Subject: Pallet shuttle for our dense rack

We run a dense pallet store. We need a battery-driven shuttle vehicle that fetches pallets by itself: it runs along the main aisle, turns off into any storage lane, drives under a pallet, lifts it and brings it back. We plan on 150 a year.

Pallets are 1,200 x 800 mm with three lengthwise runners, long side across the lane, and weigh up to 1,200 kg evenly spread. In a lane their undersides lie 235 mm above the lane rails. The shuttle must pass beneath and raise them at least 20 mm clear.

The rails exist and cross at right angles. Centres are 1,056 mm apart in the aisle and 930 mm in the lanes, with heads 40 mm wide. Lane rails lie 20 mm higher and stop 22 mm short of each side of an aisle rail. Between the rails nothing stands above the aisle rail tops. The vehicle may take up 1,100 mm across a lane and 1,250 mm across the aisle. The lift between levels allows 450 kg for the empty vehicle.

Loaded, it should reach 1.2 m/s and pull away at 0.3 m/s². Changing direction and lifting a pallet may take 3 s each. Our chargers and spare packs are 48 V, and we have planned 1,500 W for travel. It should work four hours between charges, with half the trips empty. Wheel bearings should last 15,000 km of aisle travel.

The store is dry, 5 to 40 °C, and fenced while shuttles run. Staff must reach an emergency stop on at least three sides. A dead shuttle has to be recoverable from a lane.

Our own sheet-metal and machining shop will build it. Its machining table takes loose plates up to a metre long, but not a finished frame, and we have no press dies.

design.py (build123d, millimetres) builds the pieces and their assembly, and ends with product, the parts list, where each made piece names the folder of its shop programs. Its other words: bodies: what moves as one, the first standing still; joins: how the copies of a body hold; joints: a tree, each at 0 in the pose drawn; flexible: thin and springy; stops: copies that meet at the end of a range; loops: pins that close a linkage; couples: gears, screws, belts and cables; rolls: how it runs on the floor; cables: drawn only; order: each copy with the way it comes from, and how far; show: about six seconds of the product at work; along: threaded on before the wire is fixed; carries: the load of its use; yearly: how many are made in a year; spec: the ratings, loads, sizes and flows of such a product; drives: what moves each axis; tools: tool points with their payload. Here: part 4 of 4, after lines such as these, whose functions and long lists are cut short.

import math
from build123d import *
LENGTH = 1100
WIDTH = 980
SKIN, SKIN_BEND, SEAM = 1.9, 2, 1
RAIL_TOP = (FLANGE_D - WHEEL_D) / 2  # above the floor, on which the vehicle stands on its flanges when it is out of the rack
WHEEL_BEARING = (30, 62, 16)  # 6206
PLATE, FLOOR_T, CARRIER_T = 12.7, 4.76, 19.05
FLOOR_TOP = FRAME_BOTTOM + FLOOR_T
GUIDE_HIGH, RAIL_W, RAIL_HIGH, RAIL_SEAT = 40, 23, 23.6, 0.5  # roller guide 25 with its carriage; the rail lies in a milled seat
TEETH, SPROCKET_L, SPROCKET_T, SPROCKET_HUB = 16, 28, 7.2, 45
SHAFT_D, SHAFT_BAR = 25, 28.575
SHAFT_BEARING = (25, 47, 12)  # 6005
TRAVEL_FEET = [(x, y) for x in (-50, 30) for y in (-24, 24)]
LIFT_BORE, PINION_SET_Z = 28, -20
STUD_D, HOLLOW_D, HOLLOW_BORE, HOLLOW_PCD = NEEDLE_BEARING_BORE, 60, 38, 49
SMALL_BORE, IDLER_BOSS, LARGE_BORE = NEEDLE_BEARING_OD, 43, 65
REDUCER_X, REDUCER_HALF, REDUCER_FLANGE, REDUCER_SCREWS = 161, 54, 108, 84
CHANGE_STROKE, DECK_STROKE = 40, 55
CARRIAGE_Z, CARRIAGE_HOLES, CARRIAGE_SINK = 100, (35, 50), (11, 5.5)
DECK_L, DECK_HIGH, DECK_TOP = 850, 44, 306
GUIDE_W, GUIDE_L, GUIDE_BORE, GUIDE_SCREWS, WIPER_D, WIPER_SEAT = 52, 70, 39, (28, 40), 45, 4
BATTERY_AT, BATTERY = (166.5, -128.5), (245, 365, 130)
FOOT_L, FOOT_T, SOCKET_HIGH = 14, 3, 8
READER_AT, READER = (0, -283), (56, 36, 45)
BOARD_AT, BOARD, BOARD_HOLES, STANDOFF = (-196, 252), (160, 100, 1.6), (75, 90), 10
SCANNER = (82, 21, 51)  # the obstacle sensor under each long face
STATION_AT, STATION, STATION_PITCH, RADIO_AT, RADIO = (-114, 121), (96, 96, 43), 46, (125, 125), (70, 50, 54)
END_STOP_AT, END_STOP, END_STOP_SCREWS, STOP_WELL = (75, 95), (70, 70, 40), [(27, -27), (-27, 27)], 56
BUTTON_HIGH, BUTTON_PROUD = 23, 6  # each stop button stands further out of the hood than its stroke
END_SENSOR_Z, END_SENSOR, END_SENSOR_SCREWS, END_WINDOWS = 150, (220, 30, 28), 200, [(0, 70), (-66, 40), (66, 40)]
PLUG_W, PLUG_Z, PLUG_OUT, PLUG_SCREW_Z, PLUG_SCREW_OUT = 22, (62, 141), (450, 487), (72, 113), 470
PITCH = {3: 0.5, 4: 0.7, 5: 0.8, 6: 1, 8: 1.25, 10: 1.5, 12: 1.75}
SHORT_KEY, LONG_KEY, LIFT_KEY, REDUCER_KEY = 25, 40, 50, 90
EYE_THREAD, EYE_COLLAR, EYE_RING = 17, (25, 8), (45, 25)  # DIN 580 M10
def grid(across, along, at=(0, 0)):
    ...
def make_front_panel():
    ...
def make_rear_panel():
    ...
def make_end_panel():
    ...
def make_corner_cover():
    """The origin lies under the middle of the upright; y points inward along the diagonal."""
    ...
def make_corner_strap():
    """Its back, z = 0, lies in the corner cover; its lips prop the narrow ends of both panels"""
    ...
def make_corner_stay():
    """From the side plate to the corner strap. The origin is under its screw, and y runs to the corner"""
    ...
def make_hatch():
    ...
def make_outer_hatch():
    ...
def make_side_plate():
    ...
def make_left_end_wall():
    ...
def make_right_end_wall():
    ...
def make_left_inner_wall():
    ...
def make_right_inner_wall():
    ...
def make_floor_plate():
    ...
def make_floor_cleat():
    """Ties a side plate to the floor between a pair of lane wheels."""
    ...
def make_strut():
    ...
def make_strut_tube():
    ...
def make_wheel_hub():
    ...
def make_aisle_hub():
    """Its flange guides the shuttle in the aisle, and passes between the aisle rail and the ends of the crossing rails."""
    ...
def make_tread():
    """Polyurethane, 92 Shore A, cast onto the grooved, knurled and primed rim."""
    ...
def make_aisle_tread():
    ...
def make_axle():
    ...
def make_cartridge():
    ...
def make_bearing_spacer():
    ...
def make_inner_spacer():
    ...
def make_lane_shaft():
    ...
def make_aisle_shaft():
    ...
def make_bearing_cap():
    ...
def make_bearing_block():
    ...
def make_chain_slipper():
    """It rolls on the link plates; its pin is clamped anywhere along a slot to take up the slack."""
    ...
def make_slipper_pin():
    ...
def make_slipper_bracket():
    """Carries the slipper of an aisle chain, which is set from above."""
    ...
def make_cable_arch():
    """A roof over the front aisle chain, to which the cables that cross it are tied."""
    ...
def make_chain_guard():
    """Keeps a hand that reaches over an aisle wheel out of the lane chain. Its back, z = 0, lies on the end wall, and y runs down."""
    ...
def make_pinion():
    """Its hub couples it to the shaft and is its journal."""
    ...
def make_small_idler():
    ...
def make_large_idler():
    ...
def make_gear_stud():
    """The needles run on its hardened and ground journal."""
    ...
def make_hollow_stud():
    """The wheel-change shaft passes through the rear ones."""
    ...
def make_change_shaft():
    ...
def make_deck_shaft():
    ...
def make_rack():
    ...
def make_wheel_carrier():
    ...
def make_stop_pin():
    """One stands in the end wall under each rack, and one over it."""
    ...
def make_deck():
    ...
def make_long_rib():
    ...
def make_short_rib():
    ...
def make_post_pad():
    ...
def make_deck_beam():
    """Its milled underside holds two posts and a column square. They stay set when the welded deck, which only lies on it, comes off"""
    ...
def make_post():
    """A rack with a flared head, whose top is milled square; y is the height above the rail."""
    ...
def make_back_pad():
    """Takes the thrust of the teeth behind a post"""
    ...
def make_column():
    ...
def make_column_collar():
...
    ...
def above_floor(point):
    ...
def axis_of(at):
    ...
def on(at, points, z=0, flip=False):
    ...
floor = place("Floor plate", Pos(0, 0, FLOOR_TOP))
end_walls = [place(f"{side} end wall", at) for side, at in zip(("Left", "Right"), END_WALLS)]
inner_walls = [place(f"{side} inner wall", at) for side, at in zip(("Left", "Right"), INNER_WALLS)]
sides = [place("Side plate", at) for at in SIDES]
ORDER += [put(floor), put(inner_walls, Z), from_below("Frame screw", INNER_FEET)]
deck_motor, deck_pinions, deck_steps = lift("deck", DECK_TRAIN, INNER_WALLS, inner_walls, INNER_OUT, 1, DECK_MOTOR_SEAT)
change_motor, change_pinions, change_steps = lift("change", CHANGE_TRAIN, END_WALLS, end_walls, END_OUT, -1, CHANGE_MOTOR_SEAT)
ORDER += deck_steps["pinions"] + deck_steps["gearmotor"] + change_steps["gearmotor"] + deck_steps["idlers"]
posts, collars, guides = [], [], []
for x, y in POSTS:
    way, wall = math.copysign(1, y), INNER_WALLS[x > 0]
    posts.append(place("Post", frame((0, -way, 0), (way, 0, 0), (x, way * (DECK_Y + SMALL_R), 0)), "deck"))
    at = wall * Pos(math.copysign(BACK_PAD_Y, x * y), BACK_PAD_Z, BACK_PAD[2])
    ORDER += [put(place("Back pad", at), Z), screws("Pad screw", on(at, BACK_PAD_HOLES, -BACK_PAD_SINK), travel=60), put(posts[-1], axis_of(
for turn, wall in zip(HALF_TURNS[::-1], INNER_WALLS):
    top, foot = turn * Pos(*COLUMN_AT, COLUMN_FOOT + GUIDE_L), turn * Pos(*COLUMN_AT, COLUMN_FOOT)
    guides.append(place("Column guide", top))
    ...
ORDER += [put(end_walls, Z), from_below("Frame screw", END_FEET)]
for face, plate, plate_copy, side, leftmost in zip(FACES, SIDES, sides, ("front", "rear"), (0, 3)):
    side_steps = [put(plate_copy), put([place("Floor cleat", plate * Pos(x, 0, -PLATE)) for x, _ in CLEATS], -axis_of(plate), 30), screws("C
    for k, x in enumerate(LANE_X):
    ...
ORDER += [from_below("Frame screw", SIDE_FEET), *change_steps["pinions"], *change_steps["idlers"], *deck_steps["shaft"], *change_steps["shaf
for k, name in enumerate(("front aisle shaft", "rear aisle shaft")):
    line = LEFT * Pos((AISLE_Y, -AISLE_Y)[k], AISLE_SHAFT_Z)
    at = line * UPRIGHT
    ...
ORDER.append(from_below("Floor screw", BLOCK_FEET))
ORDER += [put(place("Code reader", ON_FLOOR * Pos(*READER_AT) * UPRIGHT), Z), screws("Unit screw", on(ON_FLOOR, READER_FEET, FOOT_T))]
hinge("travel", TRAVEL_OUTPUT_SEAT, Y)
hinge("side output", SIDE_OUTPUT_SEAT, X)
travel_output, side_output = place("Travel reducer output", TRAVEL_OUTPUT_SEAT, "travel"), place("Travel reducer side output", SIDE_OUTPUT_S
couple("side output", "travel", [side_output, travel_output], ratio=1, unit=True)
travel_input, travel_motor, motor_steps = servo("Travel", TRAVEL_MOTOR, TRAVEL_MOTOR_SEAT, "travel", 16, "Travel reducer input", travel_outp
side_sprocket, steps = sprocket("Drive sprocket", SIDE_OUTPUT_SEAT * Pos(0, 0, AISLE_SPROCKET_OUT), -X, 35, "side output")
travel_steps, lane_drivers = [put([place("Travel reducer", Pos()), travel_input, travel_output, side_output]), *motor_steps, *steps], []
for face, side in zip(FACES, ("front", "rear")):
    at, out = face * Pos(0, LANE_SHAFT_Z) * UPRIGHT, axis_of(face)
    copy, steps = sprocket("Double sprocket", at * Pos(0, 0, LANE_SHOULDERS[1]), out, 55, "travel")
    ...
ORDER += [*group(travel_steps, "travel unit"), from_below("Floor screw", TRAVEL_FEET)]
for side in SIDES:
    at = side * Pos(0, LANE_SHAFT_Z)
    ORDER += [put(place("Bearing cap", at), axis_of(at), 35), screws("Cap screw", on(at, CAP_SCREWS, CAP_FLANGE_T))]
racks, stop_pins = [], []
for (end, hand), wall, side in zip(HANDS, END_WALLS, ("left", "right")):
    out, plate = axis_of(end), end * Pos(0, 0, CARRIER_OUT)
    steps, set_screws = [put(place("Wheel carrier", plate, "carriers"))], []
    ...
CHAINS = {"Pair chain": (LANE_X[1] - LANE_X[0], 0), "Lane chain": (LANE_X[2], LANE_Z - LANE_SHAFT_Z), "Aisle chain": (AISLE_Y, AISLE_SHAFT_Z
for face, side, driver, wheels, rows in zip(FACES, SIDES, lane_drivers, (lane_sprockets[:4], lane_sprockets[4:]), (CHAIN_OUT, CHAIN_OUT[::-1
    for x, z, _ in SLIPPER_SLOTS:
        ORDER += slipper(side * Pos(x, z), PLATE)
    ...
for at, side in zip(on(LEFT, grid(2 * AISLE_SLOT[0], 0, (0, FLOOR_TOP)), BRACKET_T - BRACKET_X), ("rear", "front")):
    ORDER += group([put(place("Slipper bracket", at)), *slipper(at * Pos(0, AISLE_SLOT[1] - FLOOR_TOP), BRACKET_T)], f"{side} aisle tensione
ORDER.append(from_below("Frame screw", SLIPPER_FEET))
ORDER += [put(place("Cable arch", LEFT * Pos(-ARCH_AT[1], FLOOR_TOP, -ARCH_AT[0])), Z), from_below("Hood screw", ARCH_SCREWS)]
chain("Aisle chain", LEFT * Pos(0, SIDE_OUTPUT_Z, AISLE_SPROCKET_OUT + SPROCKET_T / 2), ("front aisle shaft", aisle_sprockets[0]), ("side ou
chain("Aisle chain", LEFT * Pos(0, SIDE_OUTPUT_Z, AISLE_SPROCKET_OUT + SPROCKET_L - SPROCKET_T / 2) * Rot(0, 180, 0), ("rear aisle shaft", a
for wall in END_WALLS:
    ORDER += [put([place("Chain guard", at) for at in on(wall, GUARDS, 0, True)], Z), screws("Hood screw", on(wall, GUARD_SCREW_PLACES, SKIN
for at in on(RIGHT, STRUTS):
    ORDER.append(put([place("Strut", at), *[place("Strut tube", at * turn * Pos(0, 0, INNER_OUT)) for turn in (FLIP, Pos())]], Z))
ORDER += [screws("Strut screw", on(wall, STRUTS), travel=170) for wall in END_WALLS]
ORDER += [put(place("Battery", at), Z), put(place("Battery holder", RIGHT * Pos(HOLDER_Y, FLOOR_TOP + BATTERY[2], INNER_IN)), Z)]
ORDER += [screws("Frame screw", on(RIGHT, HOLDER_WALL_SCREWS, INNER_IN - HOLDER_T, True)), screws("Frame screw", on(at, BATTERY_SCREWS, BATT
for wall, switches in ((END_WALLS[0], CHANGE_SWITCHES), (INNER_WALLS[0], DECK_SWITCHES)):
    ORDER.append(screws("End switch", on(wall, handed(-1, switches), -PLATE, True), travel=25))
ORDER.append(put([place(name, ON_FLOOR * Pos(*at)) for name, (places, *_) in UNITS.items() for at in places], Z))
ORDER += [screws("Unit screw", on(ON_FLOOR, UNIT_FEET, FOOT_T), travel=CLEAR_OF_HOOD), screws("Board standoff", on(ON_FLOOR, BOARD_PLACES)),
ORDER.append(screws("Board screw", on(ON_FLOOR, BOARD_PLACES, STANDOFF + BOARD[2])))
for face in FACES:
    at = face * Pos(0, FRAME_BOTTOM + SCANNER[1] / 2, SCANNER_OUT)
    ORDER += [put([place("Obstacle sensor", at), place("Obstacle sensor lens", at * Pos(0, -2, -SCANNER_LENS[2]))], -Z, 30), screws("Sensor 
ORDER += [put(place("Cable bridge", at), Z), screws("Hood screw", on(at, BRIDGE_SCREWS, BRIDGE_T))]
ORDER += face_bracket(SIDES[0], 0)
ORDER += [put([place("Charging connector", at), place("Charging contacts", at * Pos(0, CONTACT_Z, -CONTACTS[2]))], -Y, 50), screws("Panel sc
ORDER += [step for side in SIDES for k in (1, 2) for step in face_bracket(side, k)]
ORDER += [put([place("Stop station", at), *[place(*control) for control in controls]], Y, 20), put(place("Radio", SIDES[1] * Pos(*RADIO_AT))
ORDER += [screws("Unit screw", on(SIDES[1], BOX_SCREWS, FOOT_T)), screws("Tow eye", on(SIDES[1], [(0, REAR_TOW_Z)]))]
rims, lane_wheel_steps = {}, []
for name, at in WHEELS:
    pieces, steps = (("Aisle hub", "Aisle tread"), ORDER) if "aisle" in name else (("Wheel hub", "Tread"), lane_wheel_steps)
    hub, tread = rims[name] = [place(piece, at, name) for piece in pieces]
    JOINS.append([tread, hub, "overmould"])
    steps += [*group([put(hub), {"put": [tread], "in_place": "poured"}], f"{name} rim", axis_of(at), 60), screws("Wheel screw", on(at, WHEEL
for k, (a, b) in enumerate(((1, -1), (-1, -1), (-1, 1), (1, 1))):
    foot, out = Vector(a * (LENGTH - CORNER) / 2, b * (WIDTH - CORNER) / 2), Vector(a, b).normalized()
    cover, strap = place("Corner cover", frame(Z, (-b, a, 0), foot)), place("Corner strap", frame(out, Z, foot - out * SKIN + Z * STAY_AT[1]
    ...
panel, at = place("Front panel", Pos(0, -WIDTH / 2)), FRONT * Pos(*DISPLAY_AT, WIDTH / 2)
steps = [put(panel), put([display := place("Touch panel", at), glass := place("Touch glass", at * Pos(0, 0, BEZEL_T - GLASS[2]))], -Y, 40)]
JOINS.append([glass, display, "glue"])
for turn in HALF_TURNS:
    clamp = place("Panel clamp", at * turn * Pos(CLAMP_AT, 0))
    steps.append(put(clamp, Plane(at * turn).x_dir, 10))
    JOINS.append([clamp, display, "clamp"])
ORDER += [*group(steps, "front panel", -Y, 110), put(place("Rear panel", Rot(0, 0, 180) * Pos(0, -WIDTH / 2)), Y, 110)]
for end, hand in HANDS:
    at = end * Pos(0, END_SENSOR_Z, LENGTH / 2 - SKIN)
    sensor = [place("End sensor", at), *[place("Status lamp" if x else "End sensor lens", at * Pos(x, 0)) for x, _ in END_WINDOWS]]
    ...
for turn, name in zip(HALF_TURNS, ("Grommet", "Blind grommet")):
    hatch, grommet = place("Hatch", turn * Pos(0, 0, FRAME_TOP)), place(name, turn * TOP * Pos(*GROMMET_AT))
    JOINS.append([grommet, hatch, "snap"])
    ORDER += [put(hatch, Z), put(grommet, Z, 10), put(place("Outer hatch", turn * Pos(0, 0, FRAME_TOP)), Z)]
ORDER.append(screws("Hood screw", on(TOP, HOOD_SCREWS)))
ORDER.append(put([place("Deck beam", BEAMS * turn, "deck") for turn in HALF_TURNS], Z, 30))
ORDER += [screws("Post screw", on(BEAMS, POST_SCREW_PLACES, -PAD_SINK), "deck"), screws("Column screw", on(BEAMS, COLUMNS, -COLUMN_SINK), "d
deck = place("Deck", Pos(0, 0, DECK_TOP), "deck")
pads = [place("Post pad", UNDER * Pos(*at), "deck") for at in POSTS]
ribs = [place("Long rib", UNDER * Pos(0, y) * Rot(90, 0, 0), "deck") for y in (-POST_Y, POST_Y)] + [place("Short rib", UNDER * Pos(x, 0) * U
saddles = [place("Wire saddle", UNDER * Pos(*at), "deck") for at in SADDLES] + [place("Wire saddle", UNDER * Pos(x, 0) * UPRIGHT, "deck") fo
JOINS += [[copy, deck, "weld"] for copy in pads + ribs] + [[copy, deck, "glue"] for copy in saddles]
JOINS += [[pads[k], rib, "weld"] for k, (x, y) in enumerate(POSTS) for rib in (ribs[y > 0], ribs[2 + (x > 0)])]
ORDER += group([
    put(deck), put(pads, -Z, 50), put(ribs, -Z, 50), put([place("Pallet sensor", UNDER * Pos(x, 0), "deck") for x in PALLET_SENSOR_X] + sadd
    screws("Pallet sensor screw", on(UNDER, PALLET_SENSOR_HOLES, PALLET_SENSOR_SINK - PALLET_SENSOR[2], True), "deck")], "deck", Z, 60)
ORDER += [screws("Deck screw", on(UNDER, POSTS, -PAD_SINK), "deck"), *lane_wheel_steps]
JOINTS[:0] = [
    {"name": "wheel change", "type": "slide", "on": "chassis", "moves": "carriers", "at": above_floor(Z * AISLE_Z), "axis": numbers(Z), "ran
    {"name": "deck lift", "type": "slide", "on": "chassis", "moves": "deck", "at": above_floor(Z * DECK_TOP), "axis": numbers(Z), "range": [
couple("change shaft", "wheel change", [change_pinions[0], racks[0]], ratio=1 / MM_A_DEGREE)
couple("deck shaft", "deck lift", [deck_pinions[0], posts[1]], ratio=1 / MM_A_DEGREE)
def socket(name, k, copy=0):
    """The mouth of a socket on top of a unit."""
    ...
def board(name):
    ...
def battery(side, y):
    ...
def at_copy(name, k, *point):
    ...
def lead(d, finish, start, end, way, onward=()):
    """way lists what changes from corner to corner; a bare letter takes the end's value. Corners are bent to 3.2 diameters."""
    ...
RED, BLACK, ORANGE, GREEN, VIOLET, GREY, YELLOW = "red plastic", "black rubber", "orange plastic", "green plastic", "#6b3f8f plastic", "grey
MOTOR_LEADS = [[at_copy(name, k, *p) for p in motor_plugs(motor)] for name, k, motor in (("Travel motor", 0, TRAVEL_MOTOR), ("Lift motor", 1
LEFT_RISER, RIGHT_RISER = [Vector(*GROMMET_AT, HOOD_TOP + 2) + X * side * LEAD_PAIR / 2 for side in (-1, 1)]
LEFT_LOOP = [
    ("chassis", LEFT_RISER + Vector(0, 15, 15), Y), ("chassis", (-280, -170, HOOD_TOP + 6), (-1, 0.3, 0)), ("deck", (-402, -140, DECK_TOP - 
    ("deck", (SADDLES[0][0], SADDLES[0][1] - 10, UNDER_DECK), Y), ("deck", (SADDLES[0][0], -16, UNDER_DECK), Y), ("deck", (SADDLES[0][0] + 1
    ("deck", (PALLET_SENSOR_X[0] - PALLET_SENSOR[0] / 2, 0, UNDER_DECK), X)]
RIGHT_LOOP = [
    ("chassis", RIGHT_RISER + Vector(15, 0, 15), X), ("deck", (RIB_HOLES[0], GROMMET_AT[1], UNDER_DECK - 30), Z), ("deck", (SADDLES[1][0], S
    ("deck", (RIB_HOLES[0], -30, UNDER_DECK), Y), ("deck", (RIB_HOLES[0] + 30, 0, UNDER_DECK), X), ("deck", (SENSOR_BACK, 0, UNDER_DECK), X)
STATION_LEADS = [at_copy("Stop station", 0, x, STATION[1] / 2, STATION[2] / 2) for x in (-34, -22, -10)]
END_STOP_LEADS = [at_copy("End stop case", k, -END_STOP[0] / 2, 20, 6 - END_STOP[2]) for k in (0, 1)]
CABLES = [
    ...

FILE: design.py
    lead(8, RED, socket("Fuse", 2), socket("Contactor", 0), "z160 x,y z"),  # fuse to contactor
    lead(8, RED, socket("Contactor", 2), socket("Power terminal", 0), "z152 x,y z"),  # contactor to terminal
    lead(13, ORANGE, socket("Travel drive", 0), MOTOR_LEADS[0][0], "z192 x-120 x,z y"),  # travel motor, 3 x 6 mm2, and brake
    lead(9, BLACK, socket("Power terminal", 3), socket("Travel drive", 5), "z192 y140 x y z"),  # travel drive, 2 x 6 mm2
    lead(9, BLACK, at_copy("Charging connector", 0, 0, PLUG_Z[1], -PLUG_DEEP / 2), socket("Charge guard", 0), "z192 y-350 x200 x240,z178 x y,z150 z"),  # charging, 2 x 6 mm2
    lead(6, RED, socket("Charge guard", 1), socket("Fuse", 1), "z120 x,y z"),  # charging plus, 10 mm2
    lead(6, BLACK, socket("Charge guard", 2), socket("Power terminal", 2), "z164 x412 y z136 x,z104 z"),  # charging minus, 10 mm2
    lead(8, BLACK, socket("Power terminal", 4), socket("Lift drive", 4), "z112 x412,z148 z188 y148 x-284 y-120 y-140,z184 y x z"),  # wheel-change drive, 2 x 2.5 mm2
    lead(8, BLACK, socket("Power terminal", 6), socket("Lift drive", 0, 1), "z168 x,y z"),  # deck drive, 2 x 2.5 mm2
    lead(8, BLACK, socket("Power terminal", 5), socket("Brake chopper", 0), "z112 x368,z152 z188 y132 x z156 y,z128 z"),  # brake chopper, 2 x 2.5 mm2
    lead(8, ORANGE, socket("Lift drive", 1), MOTOR_LEADS[1][0], "z192 y-156 x-228 x-200,z x y"),  # wheel-change motor and brake
    lead(8, ORANGE, socket("Lift drive", 3, 1), MOTOR_LEADS[2][0], "z192 y164 x-32 y x12 x52,z x"),  # deck motor and brake
    lead(6, GREEN, socket("Travel drive", 1), MOTOR_LEADS[0][1], "z168 x-144 y-232 y-264,z190 y-308 x z y"),  # travel encoder
    lead(6, GREEN, socket("Lift drive", 0), MOTOR_LEADS[1][1], "z148 x-380,z168 z192 y-184 x-300 x-264,z x-228 y-252 x y"),  # wheel-change encoder
    lead(6, GREEN, socket("Lift drive", 4, 1), MOTOR_LEADS[2][1], "z148 x380,z168 z192 y176 x36 y252 x-8 x-32,y x-68 z x"),  # deck encoder
    lead(4, BLACK, board("left pallet"), LEFT_RISER, "z68 y196 y168,z44 y x z", LEFT_LOOP),  # left pallet sensor
    lead(4, BLACK, board("right pallet"), RIGHT_RISER, "z68 y196 y172,z52 y156 x-180,y128 y-208 x,y-236 y z", RIGHT_LOOP),  # right pallet sensor
    lead(5, BLACK, battery(-1, 6), socket("Converter", 0), "x156 x132,z192 x-44 x-64,y-148 x-340 x-360,z184 x y z"),  # 48 V to the converter, 2 x 1 mm2
    lead(5, BLACK, socket("Converter", 3), board("supply"), "z192 y188 x y z"),  # 24 V to the board, 2 x 1 mm2
    lead(4, BLACK, socket("Converter", 1), socket("Safety relay", 8), "z164 x-356 y x z"),  # 24 V to the safety relay
    lead(4, GREY, socket("Converter", 2), STATION_LEADS[0], "z152 x-348 y344 x-284 z192 x116 y x z"),  # key switch
    lead(5, GREY, socket("Safety relay", 6), STATION_LEADS[1], "z176 y32 x-412,y64 y336 x-336 x-304,z152 x-264 z192 x y z"),  # rear stop button, both channels, and reset
    lead(4, GREY, socket("Safety relay", 2), END_STOP_LEADS[0], "z176 y-16 x-408 x-428,z188 x z y"),  # left stop button and rescue socket
    lead(4, GREY, socket("Safety relay", 5), END_STOP_LEADS[1], "z184 x-340 y156 x316 x336,z196 x412 y24 x z y"),  # right stop button and rescue socket
    lead(4, GREY, socket("Travel drive", 2), STATION_LEADS[2], "z156 x-272,z172 y344 x-252 x-224,z188 x y z"),  # rescue socket to the brake release
    lead(4, YELLOW, socket("Safety relay", 3), socket("Precharge module", 1), "z156 x-376,z176 z196 y132 x-280 x-260,z184 x52 x72,y140 x z140 y z"),  # enable and mirror contact
    lead(5, GREY, socket("Precharge module", 0), socket("Contactor", 1), "z140 y x z"),  # both poles, coil and mirror contact
    lead(4, YELLOW, socket("Safety relay", 1), socket("Travel drive", 3), "z180 x-340 y-136 x-284 y x z"),  # torque off, two channels, and brake release from the end rescue sockets
    lead(4, YELLOW, socket("Safety relay", 0), socket("Lift drive", 3), "z172 y-132 y-152,z180 y z"),  # torque off, two channels
    lead(4, YELLOW, socket("Safety relay", 4), socket("Lift drive", 1, 1), "z172 x-344 y124 y148,z188 y172 x-36 x-16,z184 x320 x344,y x z"),  # torque off, two channels
    lead(4, GREY, board("safety relay"), socket("Safety relay", 7), "z60 x-252,z80 z188 y184 x-300 x-328,z168 x-352 y x z"),  # the relay's state
    lead(4, BLACK, board("charger"), socket("Charge guard", 3), "z184 y188 x340 z148 x360,y164 y-184 x,y-212 y z"),  # charger plugged in
    lead(4, VIOLET, board("travel drive"), socket("Travel drive", 4), "z172 x-220 y x z"),  # CAN and 24 V
    lead(4, VIOLET, board("change drive"), socket("Lift drive", 2), "z72 y176 x-224,y148 y-192 z180 x y z"),  # CAN and 24 V
    lead(4, VIOLET, board("deck drive"), socket("Lift drive", 2, 1), "z184 y184 x-100 x-72,y160 x y z"),  # CAN and 24 V
    lead(4, VIOLET, board("code reader"), at_copy("Code reader", 0, 0, 0, READER[2] + SOCKET_HIGH), "z72 y236 x-168,y216 y188 y160,z44 y-212 x-104 z166 x-48 y z124 x z"),  # CAN and 24 V
    lead(4, GREY, board("battery"), battery(-1, 24), "z180 y204 x64 x84,z172 x104 y x140 x160,z x"),  # RS485
    lead(4, GREY, board("touch panel"), at_copy("Touch panel", 0, 0, -20, -DISPLAY_DEEP), "z72 y200 y172,z48 y-256 x,y-280 y-304 z172 y-340 y-364,z192 y-440 z y"),  # RS485 and 24 V
    lead(4, GREY, board("radio"), at_copy("Radio", 0, -17, RADIO[1] / 2, RADIO[2] / 2), "z172 y340 y364,z188 y408 x-140 y x z"),  # RS485 and 24 V
    lead(4, BLACK, board("left end"), at_copy("End sensor", 0, 0, END_SENSOR[1] / 2, -20), "z184 y160 x-412 y x z"),  # sensor and lamps
    lead(4, BLACK, board("right end"), at_copy("End sensor", 1, 0, END_SENSOR[1] / 2, -20), "z180 y312 x256 x288,z152 x416 y28 z192 x452 x484,y x z"),  # sensor and lamps
    lead(4, BLACK, board("front obstacle"), at_copy("Obstacle sensor", 0, 0, 2, -SCANNER[2]), "z72 y200 y172,z44 y-196 x-104 z166 x-28 y-308 z x y"),
    lead(4, BLACK, board("rear obstacle"), at_copy("Obstacle sensor", 1, 0, 2, -SCANNER[2]), "z188 x-32 z x y"),
    lead(4, BLACK, board("wheels down"), at_copy("End switch", 0, 0, 0, SWITCH_L), "z72 y40 x-276,y16 y-80 z108 x-360 z y x"),
    lead(4, BLACK, board("wheels up"), at_copy("End switch", 1, 0, 0, SWITCH_L), "z72 y28 z132 x-276 y-84 x-380 z y x"),
    lead(4, BLACK, board("deck down"), at_copy("End switch", 2, 0, 0, SWITCH_L), "z68 y56 y32,z y16 x-224,y-4 y x"),
    lead(4, BLACK, board("deck up"), at_copy("End switch", 3, 0, 0, SWITCH_L), "z68 y196 y168,z44 y z x"),
]

# ======== Materials, finishes and what is bought
S355, DC01, C45, ALLOY, ALU, BRONZE = "structural steel S355", "steel DC01", "steel C45", "alloy steel 42CrMo4", "aluminium 6061-T6", "phosphor bronze"
POLYURETHANE = "rubber"
SILVER, FRAME, DARK, GEARBOX_BLUE = "#d2d2d0 paint", "#d8d7d0 paint", "#48494b paint", "#56708c paint"
TRAVEL_SERVO = "servo motor 48 V 1500 W, 3000 rpm, 4.77 N m, flange 100, with spring brake 8 N m and absolute encoder"
LIFT_SERVO = "servo motor 48 V 750 W, 3000 rpm, 2.39 N m, flange 80, with spring brake 4 N m and absolute encoder"
TRAVEL_GEARBOX = "helical-bevel reducer 16:1 with hollow output 25 and side output, 200 N m"
CHANGE_GEARBOX = "right-angle planetary reducer 300:1, hollow output 28, 800 N m, 1600 N m in shocks"
DECK_GEARBOX = "parallel-shaft planetary reducer 300:1, hollow output 28, 500 N m"
NEEDLE_BEARING = "drawn cup needle bearing HK3020, 30 x 37 x 20"
UNIVERSAL = "telescopic double universal joint shaft DIN 808, 45 x 25, 290 N m"
PROFILE_RAIL = "profile rail and long roller carriage 25, rail 158 long, 33.9 kN, static pitch and yaw moment 990 N m"
TRACK_ROLLER = "polyurethane guide roller 40 x 11 with ball bearing and M8 stud"
PACK = "lithium iron phosphate battery pack 48 V 45 Ah with protection board, thermistors, fused 5 A auxiliary outlet and RS485"
STOP_STATION = "emergency stop station, 2 NC, with key switch 10 A, reset button and capped 24 V rescue socket M8"
END_STOP_UNIT = "emergency stop button, 2 NC, in a flush case with capped 24 V rescue socket M8"
TOUCH_PANEL = "4.3 inch touch panel 24 V 6 W, RS485"
CONNECTOR = "two-pole battery charging connector 50 A"
OBSTACLE_SENSOR = "laser obstacle sensor 24 V 2 W, PNP"
LANE_SENSOR = "laser obstacle sensor with two status lamps 24 V 4 W, PNP"


def made(folder, material, finish):
    return {"folder": folder, "material": material, "finish": finish}


def bought(name, finish, grams, material="steel", tapped=()):
    return {"bought": name, "finish": finish, "grams": grams, "material": material, **({"threads": tapped} if tapped else {})}


def threads(seats, m, depth, pitch=None, male=False):
    return [{"male": male, "d": m, "pitch": pitch or PITCH[m], "from": numbers(at.position), "to": numbers(at.position - axis_of(at) * depth)} for at in seats]


def motor_threads(seat, motor):
    return threads(on(seat, motor_screws(motor), 0, True), motor[3], 12)


HUB_THREAD = threads([set_screw_seat(SPROCKET_HUB)], 6, 10)
NECK_THREADS = threads(on(Pos(), grid(REDUCER_SCREWS, REDUCER_SCREWS), REDUCER_REACH), 10, 13)
PAYLOAD = 1200


def copies(name, piece):
    return [Pos(0, 0, RAIL_TOP) * at * piece for at in PLACES[name]]


if __name__ == "__main__":
    assembly = Compound(children=[
        *copies("Floor plate", make_floor_plate()),  # Floor plate
        *copies("Side plate", make_side_plate()),  # Side plate
        *copies("Left end wall", make_left_end_wall()),  # Left end wall
        *copies("Right end wall", make_right_end_wall()),  # Right end wall
        *copies("Left inner wall", make_left_inner_wall()),  # Left inner wall
        *copies("Right inner wall", make_right_inner_wall()),  # Right inner wall
        *copies("Floor cleat", make_floor_cleat()),  # Floor cleat
        *copies("Strut", make_strut()),  # Strut
        *copies("Strut tube", make_strut_tube()),  # Strut tube
        *copies("Front panel", make_front_panel()),  # Front panel
        *copies("Rear panel", make_rear_panel()),  # Rear panel
        *copies("End panel", make_end_panel()),  # End panel
        *copies("Corner cover", make_corner_cover()),  # Corner cover
        *copies("Corner strap", make_corner_strap()),  # Corner strap
        *copies("Corner stay", make_corner_stay()),  # Corner stay
        *copies("Hatch", make_hatch()),  # Hatch
        *copies("Outer hatch", make_outer_hatch()),  # Outer hatch
        *copies("Wheel hub", make_wheel_hub()),  # Wheel hub
        *copies("Tread", make_tread()),  # Tread
        *copies("Aisle hub", make_aisle_hub()),  # Aisle hub
        *copies("Aisle tread", make_aisle_tread()),  # Aisle tread
        *copies("Axle", make_axle()),  # Axle
        *copies("Cartridge", make_cartridge()),  # Cartridge
        *copies("Bearing spacer", make_bearing_spacer()),  # Bearing spacer
        *copies("Inner spacer", make_inner_spacer()),  # Inner spacer
        *copies("Lane shaft", make_lane_shaft()),  # Lane shaft
        *copies("Aisle shaft", make_aisle_shaft()),  # Aisle shaft
        *copies("Bearing cap", make_bearing_cap()),  # Bearing cap
        *copies("Bearing block", make_bearing_block()),  # Bearing block
        *copies("Chain slipper", make_chain_slipper()),  # Chain slipper
        *copies("Slipper pin", make_slipper_pin()),  # Slipper pin
        *copies("Slipper bracket", make_slipper_bracket()),  # Slipper bracket
        *copies("Chain guard", make_chain_guard()),  # Chain guard
        *copies("Pinion", make_pinion()),  # Pinion
        *copies("Small idler", make_small_idler()),  # Small idler
        *copies("Large idler", make_large_idler()),  # Large idler
        *copies("Gear stud", make_gear_stud()),  # Gear stud
        *copies("Hollow stud", make_hollow_stud()),  # Hollow stud
        *copies("Change shaft", make_change_shaft()),  # Change shaft
        *copies("Deck shaft", make_deck_shaft()),  # Deck shaft
        *copies("Wheel carrier", make_wheel_carrier()),  # Wheel carrier
        *copies("Rack", make_rack()),  # Rack
        *copies("Stop pin", make_stop_pin()),  # Stop pin
        *copies("Deck", make_deck()),  # Deck
        *copies("Long rib", make_long_rib()),  # Long rib
        *copies("Short rib", make_short_rib()),  # Short rib
        *copies("Post pad", make_post_pad()),  # Post pad
        *copies("Deck beam", make_deck_beam()),  # Deck beam
        *copies("Post", make_post()),  # Post
        *copies("Back pad", make_back_pad()),  # Back pad
        *copies("Column", make_column()),  # Column
        *copies("Column collar", make_column_collar()),  # Column collar
        *copies("Column guide", make_column_guide()),  # Column guide
        *copies("Face bracket", make_face_bracket()),  # Face bracket
        *copies("Cable bridge", make_cable_bridge()),  # Cable bridge
        *copies("Cable arch", make_cable_arch()),  # Cable arch
        *copies("Battery holder", make_battery_holder()),  # Battery holder
        *copies("Control board", make_control_board()),  # Control board
        *copies("Travel motor", make_motor(TRAVEL_MOTOR)),  # Travel motor
        *copies("Travel rotor", make_rotor(TRAVEL_MOTOR)),  # Travel rotor
        *copies("Lift motor", make_motor(LIFT_MOTOR)),  # Lift motor
        *copies("Lift rotor", make_rotor(LIFT_MOTOR)),  # Lift rotor
        *copies("Travel reducer", make_travel_reducer()),  # Travel reducer
        *copies("Travel reducer input", make_reducer_input(TRAVEL_IN)),  # Travel reducer input
        *copies("Travel reducer output", make_reducer_output(TRAVEL_OUT, SHAFT_D)),  # Travel reducer output
        *copies("Travel reducer side output", make_side_output()),  # Travel reducer side output
        *copies("Change reducer", make_change_reducer()),  # Change reducer
        *copies("Change reducer input", make_reducer_input(CHANGE_IN)),  # Change reducer input
        *copies("Change reducer output", make_reducer_output(CHANGE_OUT, LIFT_BORE)),  # Change reducer output
        *copies("Deck reducer", make_deck_reducer()),  # Deck reducer
        *copies("Deck reducer input", make_reducer_input(DECK_IN)),  # Deck reducer input
        *copies("Deck reducer output", make_reducer_output(LIFT_OUT, LIFT_BORE)),  # Deck reducer output
        *copies("Sprocket", make_sprocket(1)),  # Sprocket
        *copies("Double sprocket", make_sprocket(2)),  # Double sprocket
        *copies("Drive sprocket", make_sprocket(2, keys=2)),  # Drive sprocket
        *copies("Pair chain", make_chain(CHAINS["Pair chain"])),  # Pair chain
        *copies("Lane chain", make_chain(CHAINS["Lane chain"])),  # Lane chain
        *copies("Aisle chain", make_chain(CHAINS["Aisle chain"])),  # Aisle chain
        *copies("Universal yoke", make_yoke()),  # Universal yoke
        *copies("Universal cross", make_cross()),  # Universal cross
        *copies("Universal sleeve", make_cardan_sleeve()),  # Universal sleeve
        *copies("Universal bar", make_cardan_bar()),  # Universal bar
        *copies("Wheel bearing inner ring", make_inner_ring(WHEEL_BEARING)),  # Wheel bearing inner ring
        *copies("Wheel bearing outer ring", make_outer_ring(WHEEL_BEARING)),  # Wheel bearing outer ring
        *copies("Shaft bearing inner ring", make_inner_ring(SHAFT_BEARING)),  # Shaft bearing inner ring
        *copies("Shaft bearing outer ring", make_outer_ring(SHAFT_BEARING)),  # Shaft bearing outer ring
        *copies("Guide rail", make_guide_rail()),  # Guide rail
        *copies("Guide carriage", make_carriage()),  # Guide carriage
        *copies("Guide roller stud", make_roller_stud()),  # Guide roller stud
        *copies("Guide roller", make_roller_tyre()),  # Guide roller
        *copies("Pinion bush", make_pinion_bush()),  # Pinion bush
        *copies("Needle cup", make_needle_bearing_cup()),  # Needle cup
        *copies("Needle cage", make_needle_bearing_needles()),  # Needle cage
        *copies("Large idler bush", make_bush(HOLLOW_D, LARGE_BORE)),  # Large idler bush
        *copies("Column bush", make_bush(35, GUIDE_BORE)),  # Column bush
        *copies("Column wiper", make_wiper()),  # Column wiper
        *copies("Short key", make_key(SHORT_KEY)),  # Short key
        *copies("Long key", make_key(LONG_KEY)),  # Long key
        *copies("Lift key", make_key(LIFT_KEY)),  # Lift key
        *copies("Reducer key", make_key(REDUCER_KEY)),  # Reducer key
        *copies("Shaft circlip", make_shaft_circlip(25)),  # Shaft circlip
        *copies("Axle circlip", make_shaft_circlip(30)),  # Axle circlip
        *copies("Pinion circlip", make_shaft_circlip(50)),  # Pinion circlip
        *copies("Cartridge circlip", make_bore_circlip(62)),  # Cartridge circlip
        *copies("Battery", make_battery()),  # Battery
        *copies("Travel drive", make_unit("Travel drive")),  # Travel drive
        *copies("Lift drive", make_unit("Lift drive")),  # Lift drive
        *copies("Fuse", make_unit("Fuse")),  # Fuse
        *copies("Contactor", make_unit("Contactor")),  # Contactor
        *copies("Precharge module", make_unit("Precharge module")),  # Precharge module
        *copies("Charge guard", make_unit("Charge guard")),  # Charge guard
        *copies("Brake chopper", make_unit("Brake chopper")),  # Brake chopper
        *copies("Power terminal", make_unit("Power terminal")),  # Power terminal
        *copies("Converter", make_unit("Converter")),  # Converter
        *copies("Safety relay", make_unit("Safety relay")),  # Safety relay
        *copies("Code reader", make_code_reader()),  # Code reader
        *copies("Radio", make_radio()),  # Radio
        *copies("Stop station", make_stop_station()),  # Stop station
        *copies("Stop button", make_stop_button()),  # Stop button
        *copies("Key switch", make_key_switch()),  # Key switch
        *copies("Reset button", make_reset_button()),  # Reset button
        *copies("Rescue socket", make_rescue_socket()),  # Rescue socket

        *copies("End stop case", make_end_stop_case()),  # End stop case
        *copies("End stop button", make_stop_button()),  # End stop button
        *copies("End rescue socket", make_end_rescue_socket()),  # End rescue socket
        *copies("Tow eye", make_tow_eye()),  # Tow eye
        *copies("Touch panel", make_touch_panel()),  # Touch panel
        *copies("Touch glass", make_touch_glass()),  # Touch glass
        *copies("Panel clamp", make_panel_clamp()),  # Panel clamp
        *copies("Charging connector", make_charging_connector()),  # Charging connector
        *copies("Charging contacts", make_charging_contacts()),  # Charging contacts
        *copies("Obstacle sensor", make_obstacle_sensor()),  # Obstacle sensor
        *copies("Obstacle sensor lens", make_lens(SCANNER_LENS)),  # Obstacle sensor lens
        *copies("End sensor", make_end_sensor()),  # End sensor
        *copies("End sensor lens", make_lens((END_WINDOWS[0][1], 14, SKIN))),  # End sensor lens
        *copies("Status lamp", make_lens((END_WINDOWS[1][1], 14, SKIN))),  # Status lamp
        *copies("Pallet sensor", make_pallet_sensor()),  # Pallet sensor
        *copies("End switch", make_end_switch()),  # End switch
        *copies("Grommet", make_grommet(False)),  # Grommet
        *copies("Wire saddle", make_wire_saddle()),  # Wire saddle
        *copies("Blind grommet", make_grommet(True)),  # Blind grommet
        *copies("Board standoff", make_standoff()),  # Board standoff
        *copies("Wheel screw", make_cap_screw(6, 16)),  # Wheel screw
        *copies("Cartridge screw", make_cap_screw(8, 22)),  # Cartridge screw
        *copies("Cap screw", make_cap_screw(6, 20)),  # Cap screw
        *copies("Slipper screw", make_cap_screw(8, 25)),  # Slipper screw
        *copies("Slipper washer", make_washer()),  # Slipper washer
        *copies("Cleat screw", make_cap_screw(8, 25)),  # Cleat screw
        *copies("Strut screw", make_cap_screw(8, 160)),  # Strut screw
        *copies("Stay screw", make_button_screw(8, 12)),  # Stay screw
        *copies("Travel motor screw", make_cap_screw(8, 20)),  # Travel motor screw
        *copies("Lift motor screw", make_cap_screw(6, 20)),  # Lift motor screw
        *copies("Stud screw", make_cap_screw(10, 35)),  # Stud screw
        *copies("Hollow stud screw", make_cap_screw(6, 45)),  # Hollow stud screw
        *copies("Rail screw", make_cap_screw(6, 25)),  # Rail screw
        *copies("Carriage screw", make_cap_screw(6, 20)),  # Carriage screw
        *copies("Rack screw", make_cap_screw(10, 40)),  # Rack screw
        *copies("Stop pin screw", make_cap_screw(10, 25)),  # Stop pin screw
        *copies("Pad screw", make_cap_screw(8, 30)),  # Pad screw
        *copies("Guide screw", make_cap_screw(8, 25)),  # Guide screw
        *copies("Post screw", make_cap_screw(8, 25)),  # Post screw
        *copies("Deck screw", make_cap_screw(8, 25)),  # Deck screw
        *copies("Column screw", make_cap_screw(10, 25)),  # Column screw
        *copies("Unit screw", make_cap_screw(4, 8)),  # Unit screw
        *copies("Sensor screw", make_cap_screw(5, 25)),  # Sensor screw
        *copies("Pallet sensor screw", make_cap_screw(3, 20)),  # Pallet sensor screw
        *copies("Board screw", make_cap_screw(3, 6)),  # Board screw
        *copies("Hood screw", make_button_screw(5, 12)),  # Hood screw
        *copies("Panel screw", make_button_screw(4, 10)),  # Panel screw
        *copies("Floor screw", make_button_screw(8, 20)),  # Floor screw
        *copies("Frame screw", make_button_screw(6, 16)),  # Frame screw
        *copies("Arm screw", make_button_screw(8, 25)),  # Arm screw
        *copies("Reducer screw", make_button_screw(10, 20)),  # Reducer screw
        *copies("Reducer dowel", make_dowel()),  # Reducer dowel
        *copies("Diamond pin", make_diamond_pin()),  # Diamond pin
        *copies("Hub set screw", make_set_screw(6, 10)),  # Hub set screw
        *copies("Pinion set screw", make_set_screw(6, 8)),  # Pinion set screw
    ])

product = {
    "name": "Four-way pallet shuttle",
    "yearly": 150,
    "pieces": {
        "Floor plate": made("floor_plate", S355, FRAME),
        "Side plate": made("side_plate", S355, FRAME),
        "Left end wall": made("left_end_wall", S355, FRAME),
        "Right end wall": made("right_end_wall", S355, FRAME),
        "Left inner wall": made("left_inner_wall", S355, FRAME),
        "Right inner wall": made("right_inner_wall", S355, FRAME),
        "Floor cleat": made("floor_cleat", S355, "zinc steel"),
        "Strut": made("strut", S355, "zinc steel"),
        "Strut tube": made("strut_tube", S355, "zinc steel"),
        "Front panel": made("front_panel", DC01, SILVER),
        "Rear panel": made("rear_panel", DC01, SILVER),
        "End panel": made("end_panel", DC01, SILVER),
        "Corner cover": made("corner_cover", DC01, SILVER),
        "Corner strap": made("corner_strap", DC01, SILVER),
        "Corner stay": made("corner_stay", S355, SILVER),
        "Hatch": made("hatch", DC01, SILVER),
        "Outer hatch": made("outer_hatch", DC01, SILVER),
        "Wheel hub": made("wheel_hub", ALU, "aluminium"),
        "Tread": made("tread", POLYURETHANE, "#4a4d48 rubber"),
        "Aisle hub": made("aisle_hub", C45, "blackened steel"),
        "Aisle tread": made("aisle_tread", POLYURETHANE, "#4a4d48 rubber"),
        "Axle": made("axle", ALLOY, "steel"),
        "Cartridge": made("cartridge", C45, "blackened steel"),
        "Bearing spacer": made("bearing_spacer", ALU, "aluminium"),
        "Inner spacer": made("inner_spacer", C45, "steel"),
        "Lane shaft": made("lane_shaft", C45, "steel"),
        "Aisle shaft": made("aisle_shaft", C45, "steel"),
        "Bearing cap": made("bearing_cap", ALU, "aluminium"),
        "Bearing block": made("bearing_block", ALU, "aluminium"),
        "Chain slipper": made("chain_slipper", "acetal (POM)", "black plastic"),
        "Slipper pin": made("slipper_pin", C45, "blackened steel"),
        "Slipper bracket": made("slipper_bracket", S355, "zinc steel"),
        "Chain guard": made("chain_guard", DC01, "zinc steel"),
        "Pinion": made("pinion", ALLOY, "steel"),
        "Small idler": made("small_idler", ALLOY, "steel"),
        "Large idler": made("large_idler", ALLOY, "steel"),
        "Gear stud": made("gear_stud", "case-hardening steel 16MnCr5", "ground steel"),
        "Hollow stud": made("hollow_stud", ALLOY, "steel"),
        "Change shaft": made("change_shaft", ALLOY, "steel"),
        "Deck shaft": made("deck_shaft", ALLOY, "steel"),
        "Wheel carrier": made("wheel_carrier", S355, "black paint"),
        "Rack": made("rack", C45, "steel"),
        "Stop pin": made("stop_pin", C45, "blackened steel"),
        "Deck": made("deck", S355, DARK),
        "Long rib": made("long_rib", S355, DARK),
        "Short rib": made("short_rib", S355, DARK),
        "Post pad": made("post_pad", S355, DARK),
        "Deck beam": made("deck_beam", S355, DARK),
        "Post": made("post", C45, "blackened steel"),
        "Back pad": made("back_pad", BRONZE, "bronze"),
        "Column": made("column", "hardened shaft steel", "chrome"),
        "Column collar": made("column_collar", C45, "blackened steel"),
        "Column guide": made("column_guide", ALU, "aluminium"),
        "Face bracket": made("face_bracket", DC01, "zinc steel"),
        "Cable bridge": made("cable_bridge", S355, FRAME),
        "Cable arch": made("cable_arch", S355, "zinc steel"),
        "Battery holder": made("battery_holder", S355, "zinc steel"),
        "Control board": made("control_board", "FR4", "green plastic"),
        "Travel motor": bought(TRAVEL_SERVO, "#26282b paint", 4300, "aluminium"),
        "Travel rotor": bought(TRAVEL_SERVO, "steel", 1500),
        "Lift motor": bought(LIFT_SERVO, "#26282b paint", 2400, "aluminium"),
        "Lift rotor": bought(LIFT_SERVO, "steel", 800),
        "Travel reducer": bought(TRAVEL_GEARBOX, GEARBOX_BLUE, 5200, "aluminium", motor_threads(TRAVEL_MOTOR_SEAT, TRAVEL_MOTOR) + threads(on(Pos(), TRAVEL_FEET, FLOOR_TOP, True), 8, 17)),
        "Travel reducer input": bought(TRAVEL_GEARBOX, "steel", 800),
        "Travel reducer output": bought(TRAVEL_GEARBOX, "steel", 1200),
        "Travel reducer side output": bought(TRAVEL_GEARBOX, "steel", 400),
        "Change reducer": bought(CHANGE_GEARBOX, GEARBOX_BLUE, 9500, "aluminium", motor_threads(CHANGE_MOTOR_SEAT, LIFT_MOTOR) + NECK_THREADS),
        "Change reducer input": bought(CHANGE_GEARBOX, "steel", 600),
        "Change reducer output": bought(CHANGE_GEARBOX, "steel", 2200),
        "Deck reducer": bought(DECK_GEARBOX, GEARBOX_BLUE, 7000, "aluminium", motor_threads(DECK_MOTOR_SEAT, LIFT_MOTOR) + NECK_THREADS),
        "Deck reducer input": bought(DECK_GEARBOX, "steel", 600),
        "Deck reducer output": bought(DECK_GEARBOX, "steel", 2200),
        "Sprocket": bought("sprocket 08B-1, 16 teeth, bore 25, keyway 8", "steel", 310, tapped=HUB_THREAD),
        "Double sprocket": bought("double simplex sprocket 08B-1, 16 teeth, bore 25, keyway 8", "steel", 390, tapped=HUB_THREAD),
        "Drive sprocket": bought("double simplex sprocket 08B-1, 16 teeth, bore 25, two keyways 8", "steel", 385, tapped=HUB_THREAD),
        "Pair chain": bought("roller chain ISO 606 08B, loop of 40 links with connecting link", "grey steel", 356),
        "Lane chain": bought("roller chain ISO 606 08B, loop of 60 links with connecting link", "grey steel", 534),
        "Aisle chain": bought("roller chain ISO 606 08B, loop of 70 links with connecting link", "grey steel", 623),
        "Universal yoke": bought(UNIVERSAL, "blackened steel", 340, tapped=HUB_THREAD),
        "Universal cross": bought(UNIVERSAL, "steel", 75),
        "Universal sleeve": bought(UNIVERSAL, "blackened steel", 650),
        "Universal bar": bought(UNIVERSAL, "steel", 550),
        "Wheel bearing inner ring": bought("ball bearing 6206-2RS, 30 x 62 x 16", "steel", 65),
        "Wheel bearing outer ring": bought("ball bearing 6206-2RS, 30 x 62 x 16", "steel", 135),
        "Shaft bearing inner ring": {"bought": "BEARING 6005"},
        "Shaft bearing outer ring": {"bought": "BEARING 6005"},
        "Guide rail": bought(PROFILE_RAIL, "ground steel", 490),
        "Guide carriage": bought(PROFILE_RAIL, "ground steel", 750, tapped=threads(on(Pos(), grid(*CARRIAGE_HOLES), GUIDE_HIGH), 6, 8)),
        "Guide roller stud": bought(TRACK_ROLLER, "steel", 22, tapped=threads([Pos()], 8, 10, male=True)),
        "Guide roller": bought(TRACK_ROLLER, "black plastic", 30, "TPU"),
        "Pinion bush": bought("flanged composite bush 50 x 55 x 13.7, flange 65 x 2.5", "bronze", 62),
        "Needle cup": bought(NEEDLE_BEARING, "bright steel", 21.45, "case-hardened sheet steel"),
        "Needle cage": bought(NEEDLE_BEARING, "bright steel", 17.55, "bearing steel 100Cr6 needles in a steel cage"),
        "Large idler bush": bought("wrapped composite bush 60 x 65 x 30", "bronze", 112),
        "Column bush": bought("wrapped composite bush 35 x 39 x 30", "bronze", 52),
        "Column wiper": bought("rod wiper 35 x 45 x 7 / 10", "black rubber", 8, "rubber NBR"),
        "Short key": bought("parallel key DIN6885 A 8 x 7 x 25, steel C45", "bright steel", 10, "steel C45"),
        "Long key": bought("parallel key DIN6885 A 8 x 7 x 40, steel C45", "bright steel", 17, "steel C45"),
        "Lift key": bought("parallel key DIN6885 A 8 x 7 x 50, steel C45", "bright steel", 21, "steel C45"),
        "Reducer key": bought("parallel key DIN6885 A 8 x 7 x 90, steel C45", "bright steel", 38, "steel C45"),
        "Shaft circlip": {**bought("shaft circlip DIN 471 25 x 1.2, groove 23.9 x 1.3", "blackened spring steel", 2, "spring steel"), "flexible": True},
        "Axle circlip": {**bought("shaft circlip DIN 471 30 x 1.5, groove 28.6 x 1.6", "blackened spring steel", 3, "spring steel"), "flexible": True},
        "Pinion circlip": {**bought("shaft circlip DIN 471 50 x 2, groove 47 x 2.15", "blackened spring steel", 10, "spring steel"), "flexible": True},
        "Cartridge circlip": {**bought("bore circlip DIN 472 62 x 2, groove 65 x 2.15", "blackened spring steel", 12, "spring steel"), "flexible": True},
        "Battery": bought(PACK, "#2f5d8a paint", 16000, tapped=threads(on(Pos(), BATTERY_SCREWS, BATTERY[2]), 6, 15)),
        "Travel drive": bought("servo drive 48 V, 40 A, 100 A peak, 24 V logic, CANopen, brake output with floating 24 V release input, two-channel safe torque off", "#3a3d42 paint", 1100, "aluminium"),
        "Lift drive": bought("servo drive 48 V, 20 A, 60 A peak, 24 V logic, CANopen, brake output, two-channel safe torque off", "#3a3d42 paint", 650, "aluminium"),
        "Fuse": bought("fuse holder with bolted fuse 80 A, 58 V", "black plastic", 120, "PA6"),
        "Contactor": bought("DC contactor 150 A with mirror contact, coil 24 V 3 W with suppressor", "black plastic", 430, "PA6"),
        "Precharge module": bought("precharge module 48 V, 22 ohm 50 W, with relay and 24 V coil output", "aluminium", 140, "aluminium"),
        "Charge guard": bought("charging input module 60 V with blocking diode, fuse 30 A and PNP charger signal", "aluminium", 130, "aluminium"),
        "Brake chopper": bought("brake chopper 60 V with resistor 1.5 ohm, 100 W, 2400 W peak", "aluminium", 450, "aluminium"),
        "Power terminal": bought("two-pole distribution block 125 A with branch fuses", "grey plastic", 260, "PA6"),
        "Converter": bought("DC converter 48 V to 24 V, 150 W, fused", "aluminium", 480, "aluminium"),
        "Safety relay": bought("two-channel safety relay 24 V 2 W with monitored reset and contactor feedback", "yellow plastic", 360, "PA6"),
        "Code reader": bought("position code reader 24 V 3 W, CANopen", "#26282b paint", 170, "aluminium"),
        "Radio": bought("2.4 and 5.8 GHz radio module with flat aerial, 24 V 3 W, RS485", "black plastic", 160, "ABS"),
        "Stop station": bought(STOP_STATION, "yellow plastic", 280, "PC"),
        "Stop button": bought(STOP_STATION, "red plastic", 20, "PA6"),
        "Key switch": bought(STOP_STATION, "chrome", 40),
        "Reset button": bought(STOP_STATION, "blue plastic", 12, "PA6"),
        "Rescue socket": bought(STOP_STATION, "black plastic", 14, "PA6"),
        "End stop case": bought(END_STOP_UNIT, "yellow plastic", 130, "PC", threads(on(Pos(), END_STOP_SCREWS), 4, 10)),
        "End stop button": bought(END_STOP_UNIT, "red plastic", 20, "PA6"),
        "End rescue socket": bought(END_STOP_UNIT, "black plastic", 5, "PA6"),
        "Tow eye": bought("eye bolt DIN580 M10, 230 kg, steel C15E, zinc-plated", "zinc steel", 93, "forged steel C15E", threads([Pos()], 10, EYE_THREAD, male=True)),
        "Touch panel": bought(TOUCH_PANEL, "#2b2d30 plastic", 240, "PC"),
        "Touch glass": bought(TOUCH_PANEL, "#4b5563 plastic", 30, "PET"),
        "Panel clamp": bought("panel clamp clip for touch panels", "black plastic", 4, "PA6"),
        "Charging connector": bought(CONNECTOR, "#c4161c plastic", 70, "PC", threads(PLUG_HOLES, 4, 10)),
        "Charging contacts": bought(CONNECTOR, "silver", 16, "copper"),
        "Obstacle sensor": bought(OBSTACLE_SENSOR, "black plastic", 110, "ABS"),
        "Obstacle sensor lens": bought(OBSTACLE_SENSOR, "#ecd6d2 plastic", 2, "acrylic"),
        "End sensor": bought(LANE_SENSOR, "black plastic", 220, "ABS", threads(on(Pos(), grid(END_SENSOR_SCREWS, 0)), 4, 10)),
        "End sensor lens": bought(LANE_SENSOR, "#5a1016 plastic", 2, "acrylic"),
        "Status lamp": bought(LANE_SENSOR, "green plastic", 1, "acrylic"),
        "Pallet sensor": bought("diffuse photoelectric sensor 24 V 0.7 W, PNP", "black plastic", 35, "ABS"),
        "End switch": bought("inductive proximity sensor M12 x 1, range 4 mm, with lock nut, 24 V, PNP", "nickel", 30, "brass", threads([Pos()], 12, PLATE, 1, True)),
        "Grommet": bought("slit push-in strain relief bush for two 4 mm leads, rubber, 16", "black rubber", 1.8, "rubber"),
        "Wire saddle": bought("self-adhesive stand-off clip 25 x 25 for a 4 mm lead", "black plastic", 2, "PA6"),
        "Blind grommet": bought("push-in blanking bush, rubber, 16", "black rubber", 1.4, "rubber"),
        "Board standoff": bought("male-female hexagon standoff M3 x 10 + 6, 5.5 across flats, brass", "brass", 2.2, "brass", threads([Pos(0, 0, -STANDOFF_UNDERCUT)], 3, STANDOFF_THREAD - STANDOFF_UNDERCUT, male=True) + threads([Pos(0, 0, STANDOFF)], 3, STANDOFF_THREAD)),
        "Wheel screw": {"bought": "ISO4762 M6x16", "finish": "blackened steel"},
        "Cartridge screw": {"bought": "ISO4762 M8x22", "finish": "blackened steel"},
        "Cap screw": {"bought": "ISO4762 M6x20", "finish": "blackened steel"},
        "Slipper screw": {"bought": "ISO4762 M8x25", "finish": "blackened steel"},
        "Slipper washer": {"bought": "ISO7089 M8", "finish": "blackened steel"},
        "Cleat screw": {"bought": "ISO4762 M8x25", "finish": "blackened steel"},
        "Strut screw": {"bought": "ISO4762 M8x160", "finish": "blackened steel"},
        "Stay screw": {"bought": "ISO7380 M8x12", "finish": "blackened steel"},
        "Travel motor screw": {"bought": "ISO4762 M8x20", "finish": "blackened steel"},
        "Lift motor screw": {"bought": "ISO4762 M6x20", "finish": "blackened steel"},
        "Stud screw": {"bought": "ISO4762 M10x35", "finish": "blackened steel"},
        "Hollow stud screw": {"bought": "ISO4762 M6x45", "finish": "blackened steel"},
        "Rail screw": {"bought": "ISO4762 M6x25", "finish": "blackened steel"},
        "Carriage screw": {"bought": "ISO4762 M6x20", "finish": "blackened steel"},
        "Rack screw": {"bought": "ISO4762 M10x40", "finish": "blackened steel"},
        "Stop pin screw": {"bought": "ISO4762 M10x25", "finish": "blackened steel"},
        "Pad screw": {"bought": "ISO4762 M8x30", "finish": "blackened steel"},
        "Guide screw": {"bought": "ISO4762 M8x25", "finish": "blackened steel"},
        "Post screw": {"bought": "ISO4762 M8x25", "finish": "blackened steel"},
        "Deck screw": {"bought": "ISO4762 M8x25", "finish": "blackened steel"},
        "Column screw": {"bought": "ISO4762 M10x25", "finish": "blackened steel"},
        "Unit screw": {"bought": "ISO4762 M4x8", "finish": "blackened steel"},
        "Sensor screw": {"bought": "ISO4762 M5x25", "finish": "blackened steel"},
        "Pallet sensor screw": {"bought": "ISO4762 M3x20", "finish": "blackened steel"},
        "Board screw": {"bought": "ISO4762 M3x6", "finish": "blackened steel"},
        "Hood screw": {"bought": "ISO7380 M5x12", "finish": "zinc steel"},
        "Panel screw": {"bought": "ISO7380 M4x10", "finish": "zinc steel"},
        "Floor screw": {"bought": "ISO7380 M8x20", "finish": "zinc steel"},
        "Frame screw": {"bought": "ISO7380 M6x16", "finish": "zinc steel"},
        "Arm screw": {"bought": "ISO7380 M8x25", "finish": "zinc steel"},
        "Reducer screw": {"bought": "ISO7380 M10x20", "finish": "blackened steel"},
        "Reducer dowel": {"bought": "ISO2338 8x20", "finish": "ground steel"},
        "Diamond pin": bought("diamond locating pin, hardened, shank 8 p6 x 12, head 7.96 x 8", "ground steel", 6.5),
        "Hub set screw": {"bought": "ISO4026 M6x10", "finish": "blackened steel"},
        "Pinion set screw": {"bought": "ISO4026 M6x8", "finish": "blackened steel"},
    },
    "bodies": BODIES,
    # Cap screws are class 12.9 and button heads 10.9; every screw goes in with medium threadlocker, which is not listed
    "joins": JOINS,
    "joints": JOINTS,
    "couples": COUPLES,
    "loops": LOOPS,
    # In service each lift is taught its stops and halts 1 mm short of them; the ranges run from stop to stop
    "stops": [
        {"joint": "wheel change", "at": 0, "between": [racks[0], stop_pins[0]]},
        {"joint": "wheel change", "at": CHANGE_STROKE, "between": [racks[0], stop_pins[1]]},
        {"joint": "deck lift", "at": 0, "between": [collars[0], guides[0]]},
        {"joint": "deck lift", "at": -DECK_STROKE, "between": [posts[0], floor]}],
    # Travel: 4.77 N m x 16 x 0.92, and 187 rpm on wheels of 140 is 1.37 m/s; 1550 kg at 0.3 m/s2 ask for 56 N m.
    # Both lifts turn pinions of 30 mm radius at 10 rpm; each motor gives 2.39 N m x 300 x 0.85 = 610 N m, and its drive allows 750.
    # Wheel change: its train keeps 0.9. The loaded vehicle, 15 kN, asks 500 N m of the 800 N m reducer to lift, and 680 over a rail joint.
    # Deck: 500 N m of reducer, of which its train keeps 0.8; it lifts 12.3 kN.
    "drives": [
        {"joint": "travel", "by": travel_motor, "rated": 70, "peak": 175, "speed": 1125, "brake": True},
        {"joint": "wheel change", "by": change_motor, "rated": 18000, "peak": 22500, "speed": 31, "brake": True},
        {"joint": "deck lift", "by": deck_motor, "rated": 13300, "peak": 20000, "speed": 31, "brake": True}],
    # It works inside a fenced rack: the gap under the deck, the slots round the posts and the gaps over the carriers are open, and nobody may reach in while it runs.
    "tools": [{"on": deck, "at": above_floor(Z * DECK_TOP), "payload_kg": PAYLOAD}],
    # In the aisle it rolls on four treads, and on a flat floor on their hubs' flanges.
    "rolls": {"along": numbers(Y), "wheels": [[name, *rim] for name, rim in rims.items() if "aisle" in name], "driven_by": "left front aisle wheel"},
    "carries": [{"on": [deck], "newtons": round(PAYLOAD * 9.81)}],
    # 48 V, 80 A: battery, fuse, contactor and power terminal on 16 mm2, then to the travel drive on 6 mm2 and to each lift drive on 2.5 mm2. One axis runs at a time.
    # The precharge module fills the drives' links with 2.3 A at most before it closes the contactor; the brake chopper takes what a full or cold pack refuses.
    # 48 V, 4 A: the battery's fused auxiliary outlet to the converter, which the key switch turns on.
    # Charging, 18 A: connector, charge guard (diode and 30 A fuse), main fuse, battery. The bare contacts are dead, and the guard's signal bars travel while a charger is plugged in.
    # 24 V, 6 A: converter to safety relay and board (2.3 A, fused 3.15 A), and from the board to the drives' logic and brakes, sensors, lamps, code reader, radio and touch panel. 3.3 V, 0.3 A: on the board.
    # Travel motor (38 A, 100 A peak) and each lift motor (19 A, limited to 24 A): its own drive, the orange cable with the brake pair, the green one for the encoder.
    # Three stop buttons: both contacts to the safety relay. It drops the contactor, whose mirror contact it watches, and both torque-off channels of each drive by a yellow cable;
    # the brakes then fall in. Only the reset button restarts it; the board only reads its state.
    # Rescue: a spare pack on the charging connector works both lifts; 24 V on any of the three rescue sockets opens the travel brake, and the shuttle is towed by an eye.
    # The end sockets' two cores run in the stop buttons' grey cables, are joined at the safety relay's plugs without touching its circuits, and go on in the travel drive's yellow cable.
    # Four end switches, two pallet sensors, two obstacle sensors and two end sensors: one PNP input and one black cable each. Status lamps: two outputs in the end sensors' cables.
    # Code reader: CAN. Touch panel and battery: first RS485 bus. Radio: second RS485 bus. No fan: the drives give their heat to the floor plate.
    "cables": CABLES,
    "order": ORDER,
    "show": [{"move": {"travel": travel, "wheel change": change, "deck lift": deck_at}, "seconds": seconds} for travel, change, deck_at, seconds in (
        (360, 0, 0, 1.5), (360, CHANGE_STROKE, 0, 1), (360, CHANGE_STROKE, -DECK_STROKE, 1), (360, CHANGE_STROKE, 0, 1), (360, 0, 0, 1), (0, 0, 0, 1.5))],
    "spec": {"grams": 350000, "size": [LENGTH + 2 * BUTTON_PROUD, WIDTH + BEZEL_T + BUTTON_PROUD, DECK_TOP + RAIL_TOP], "volts": 48, "watts": 1500},
}
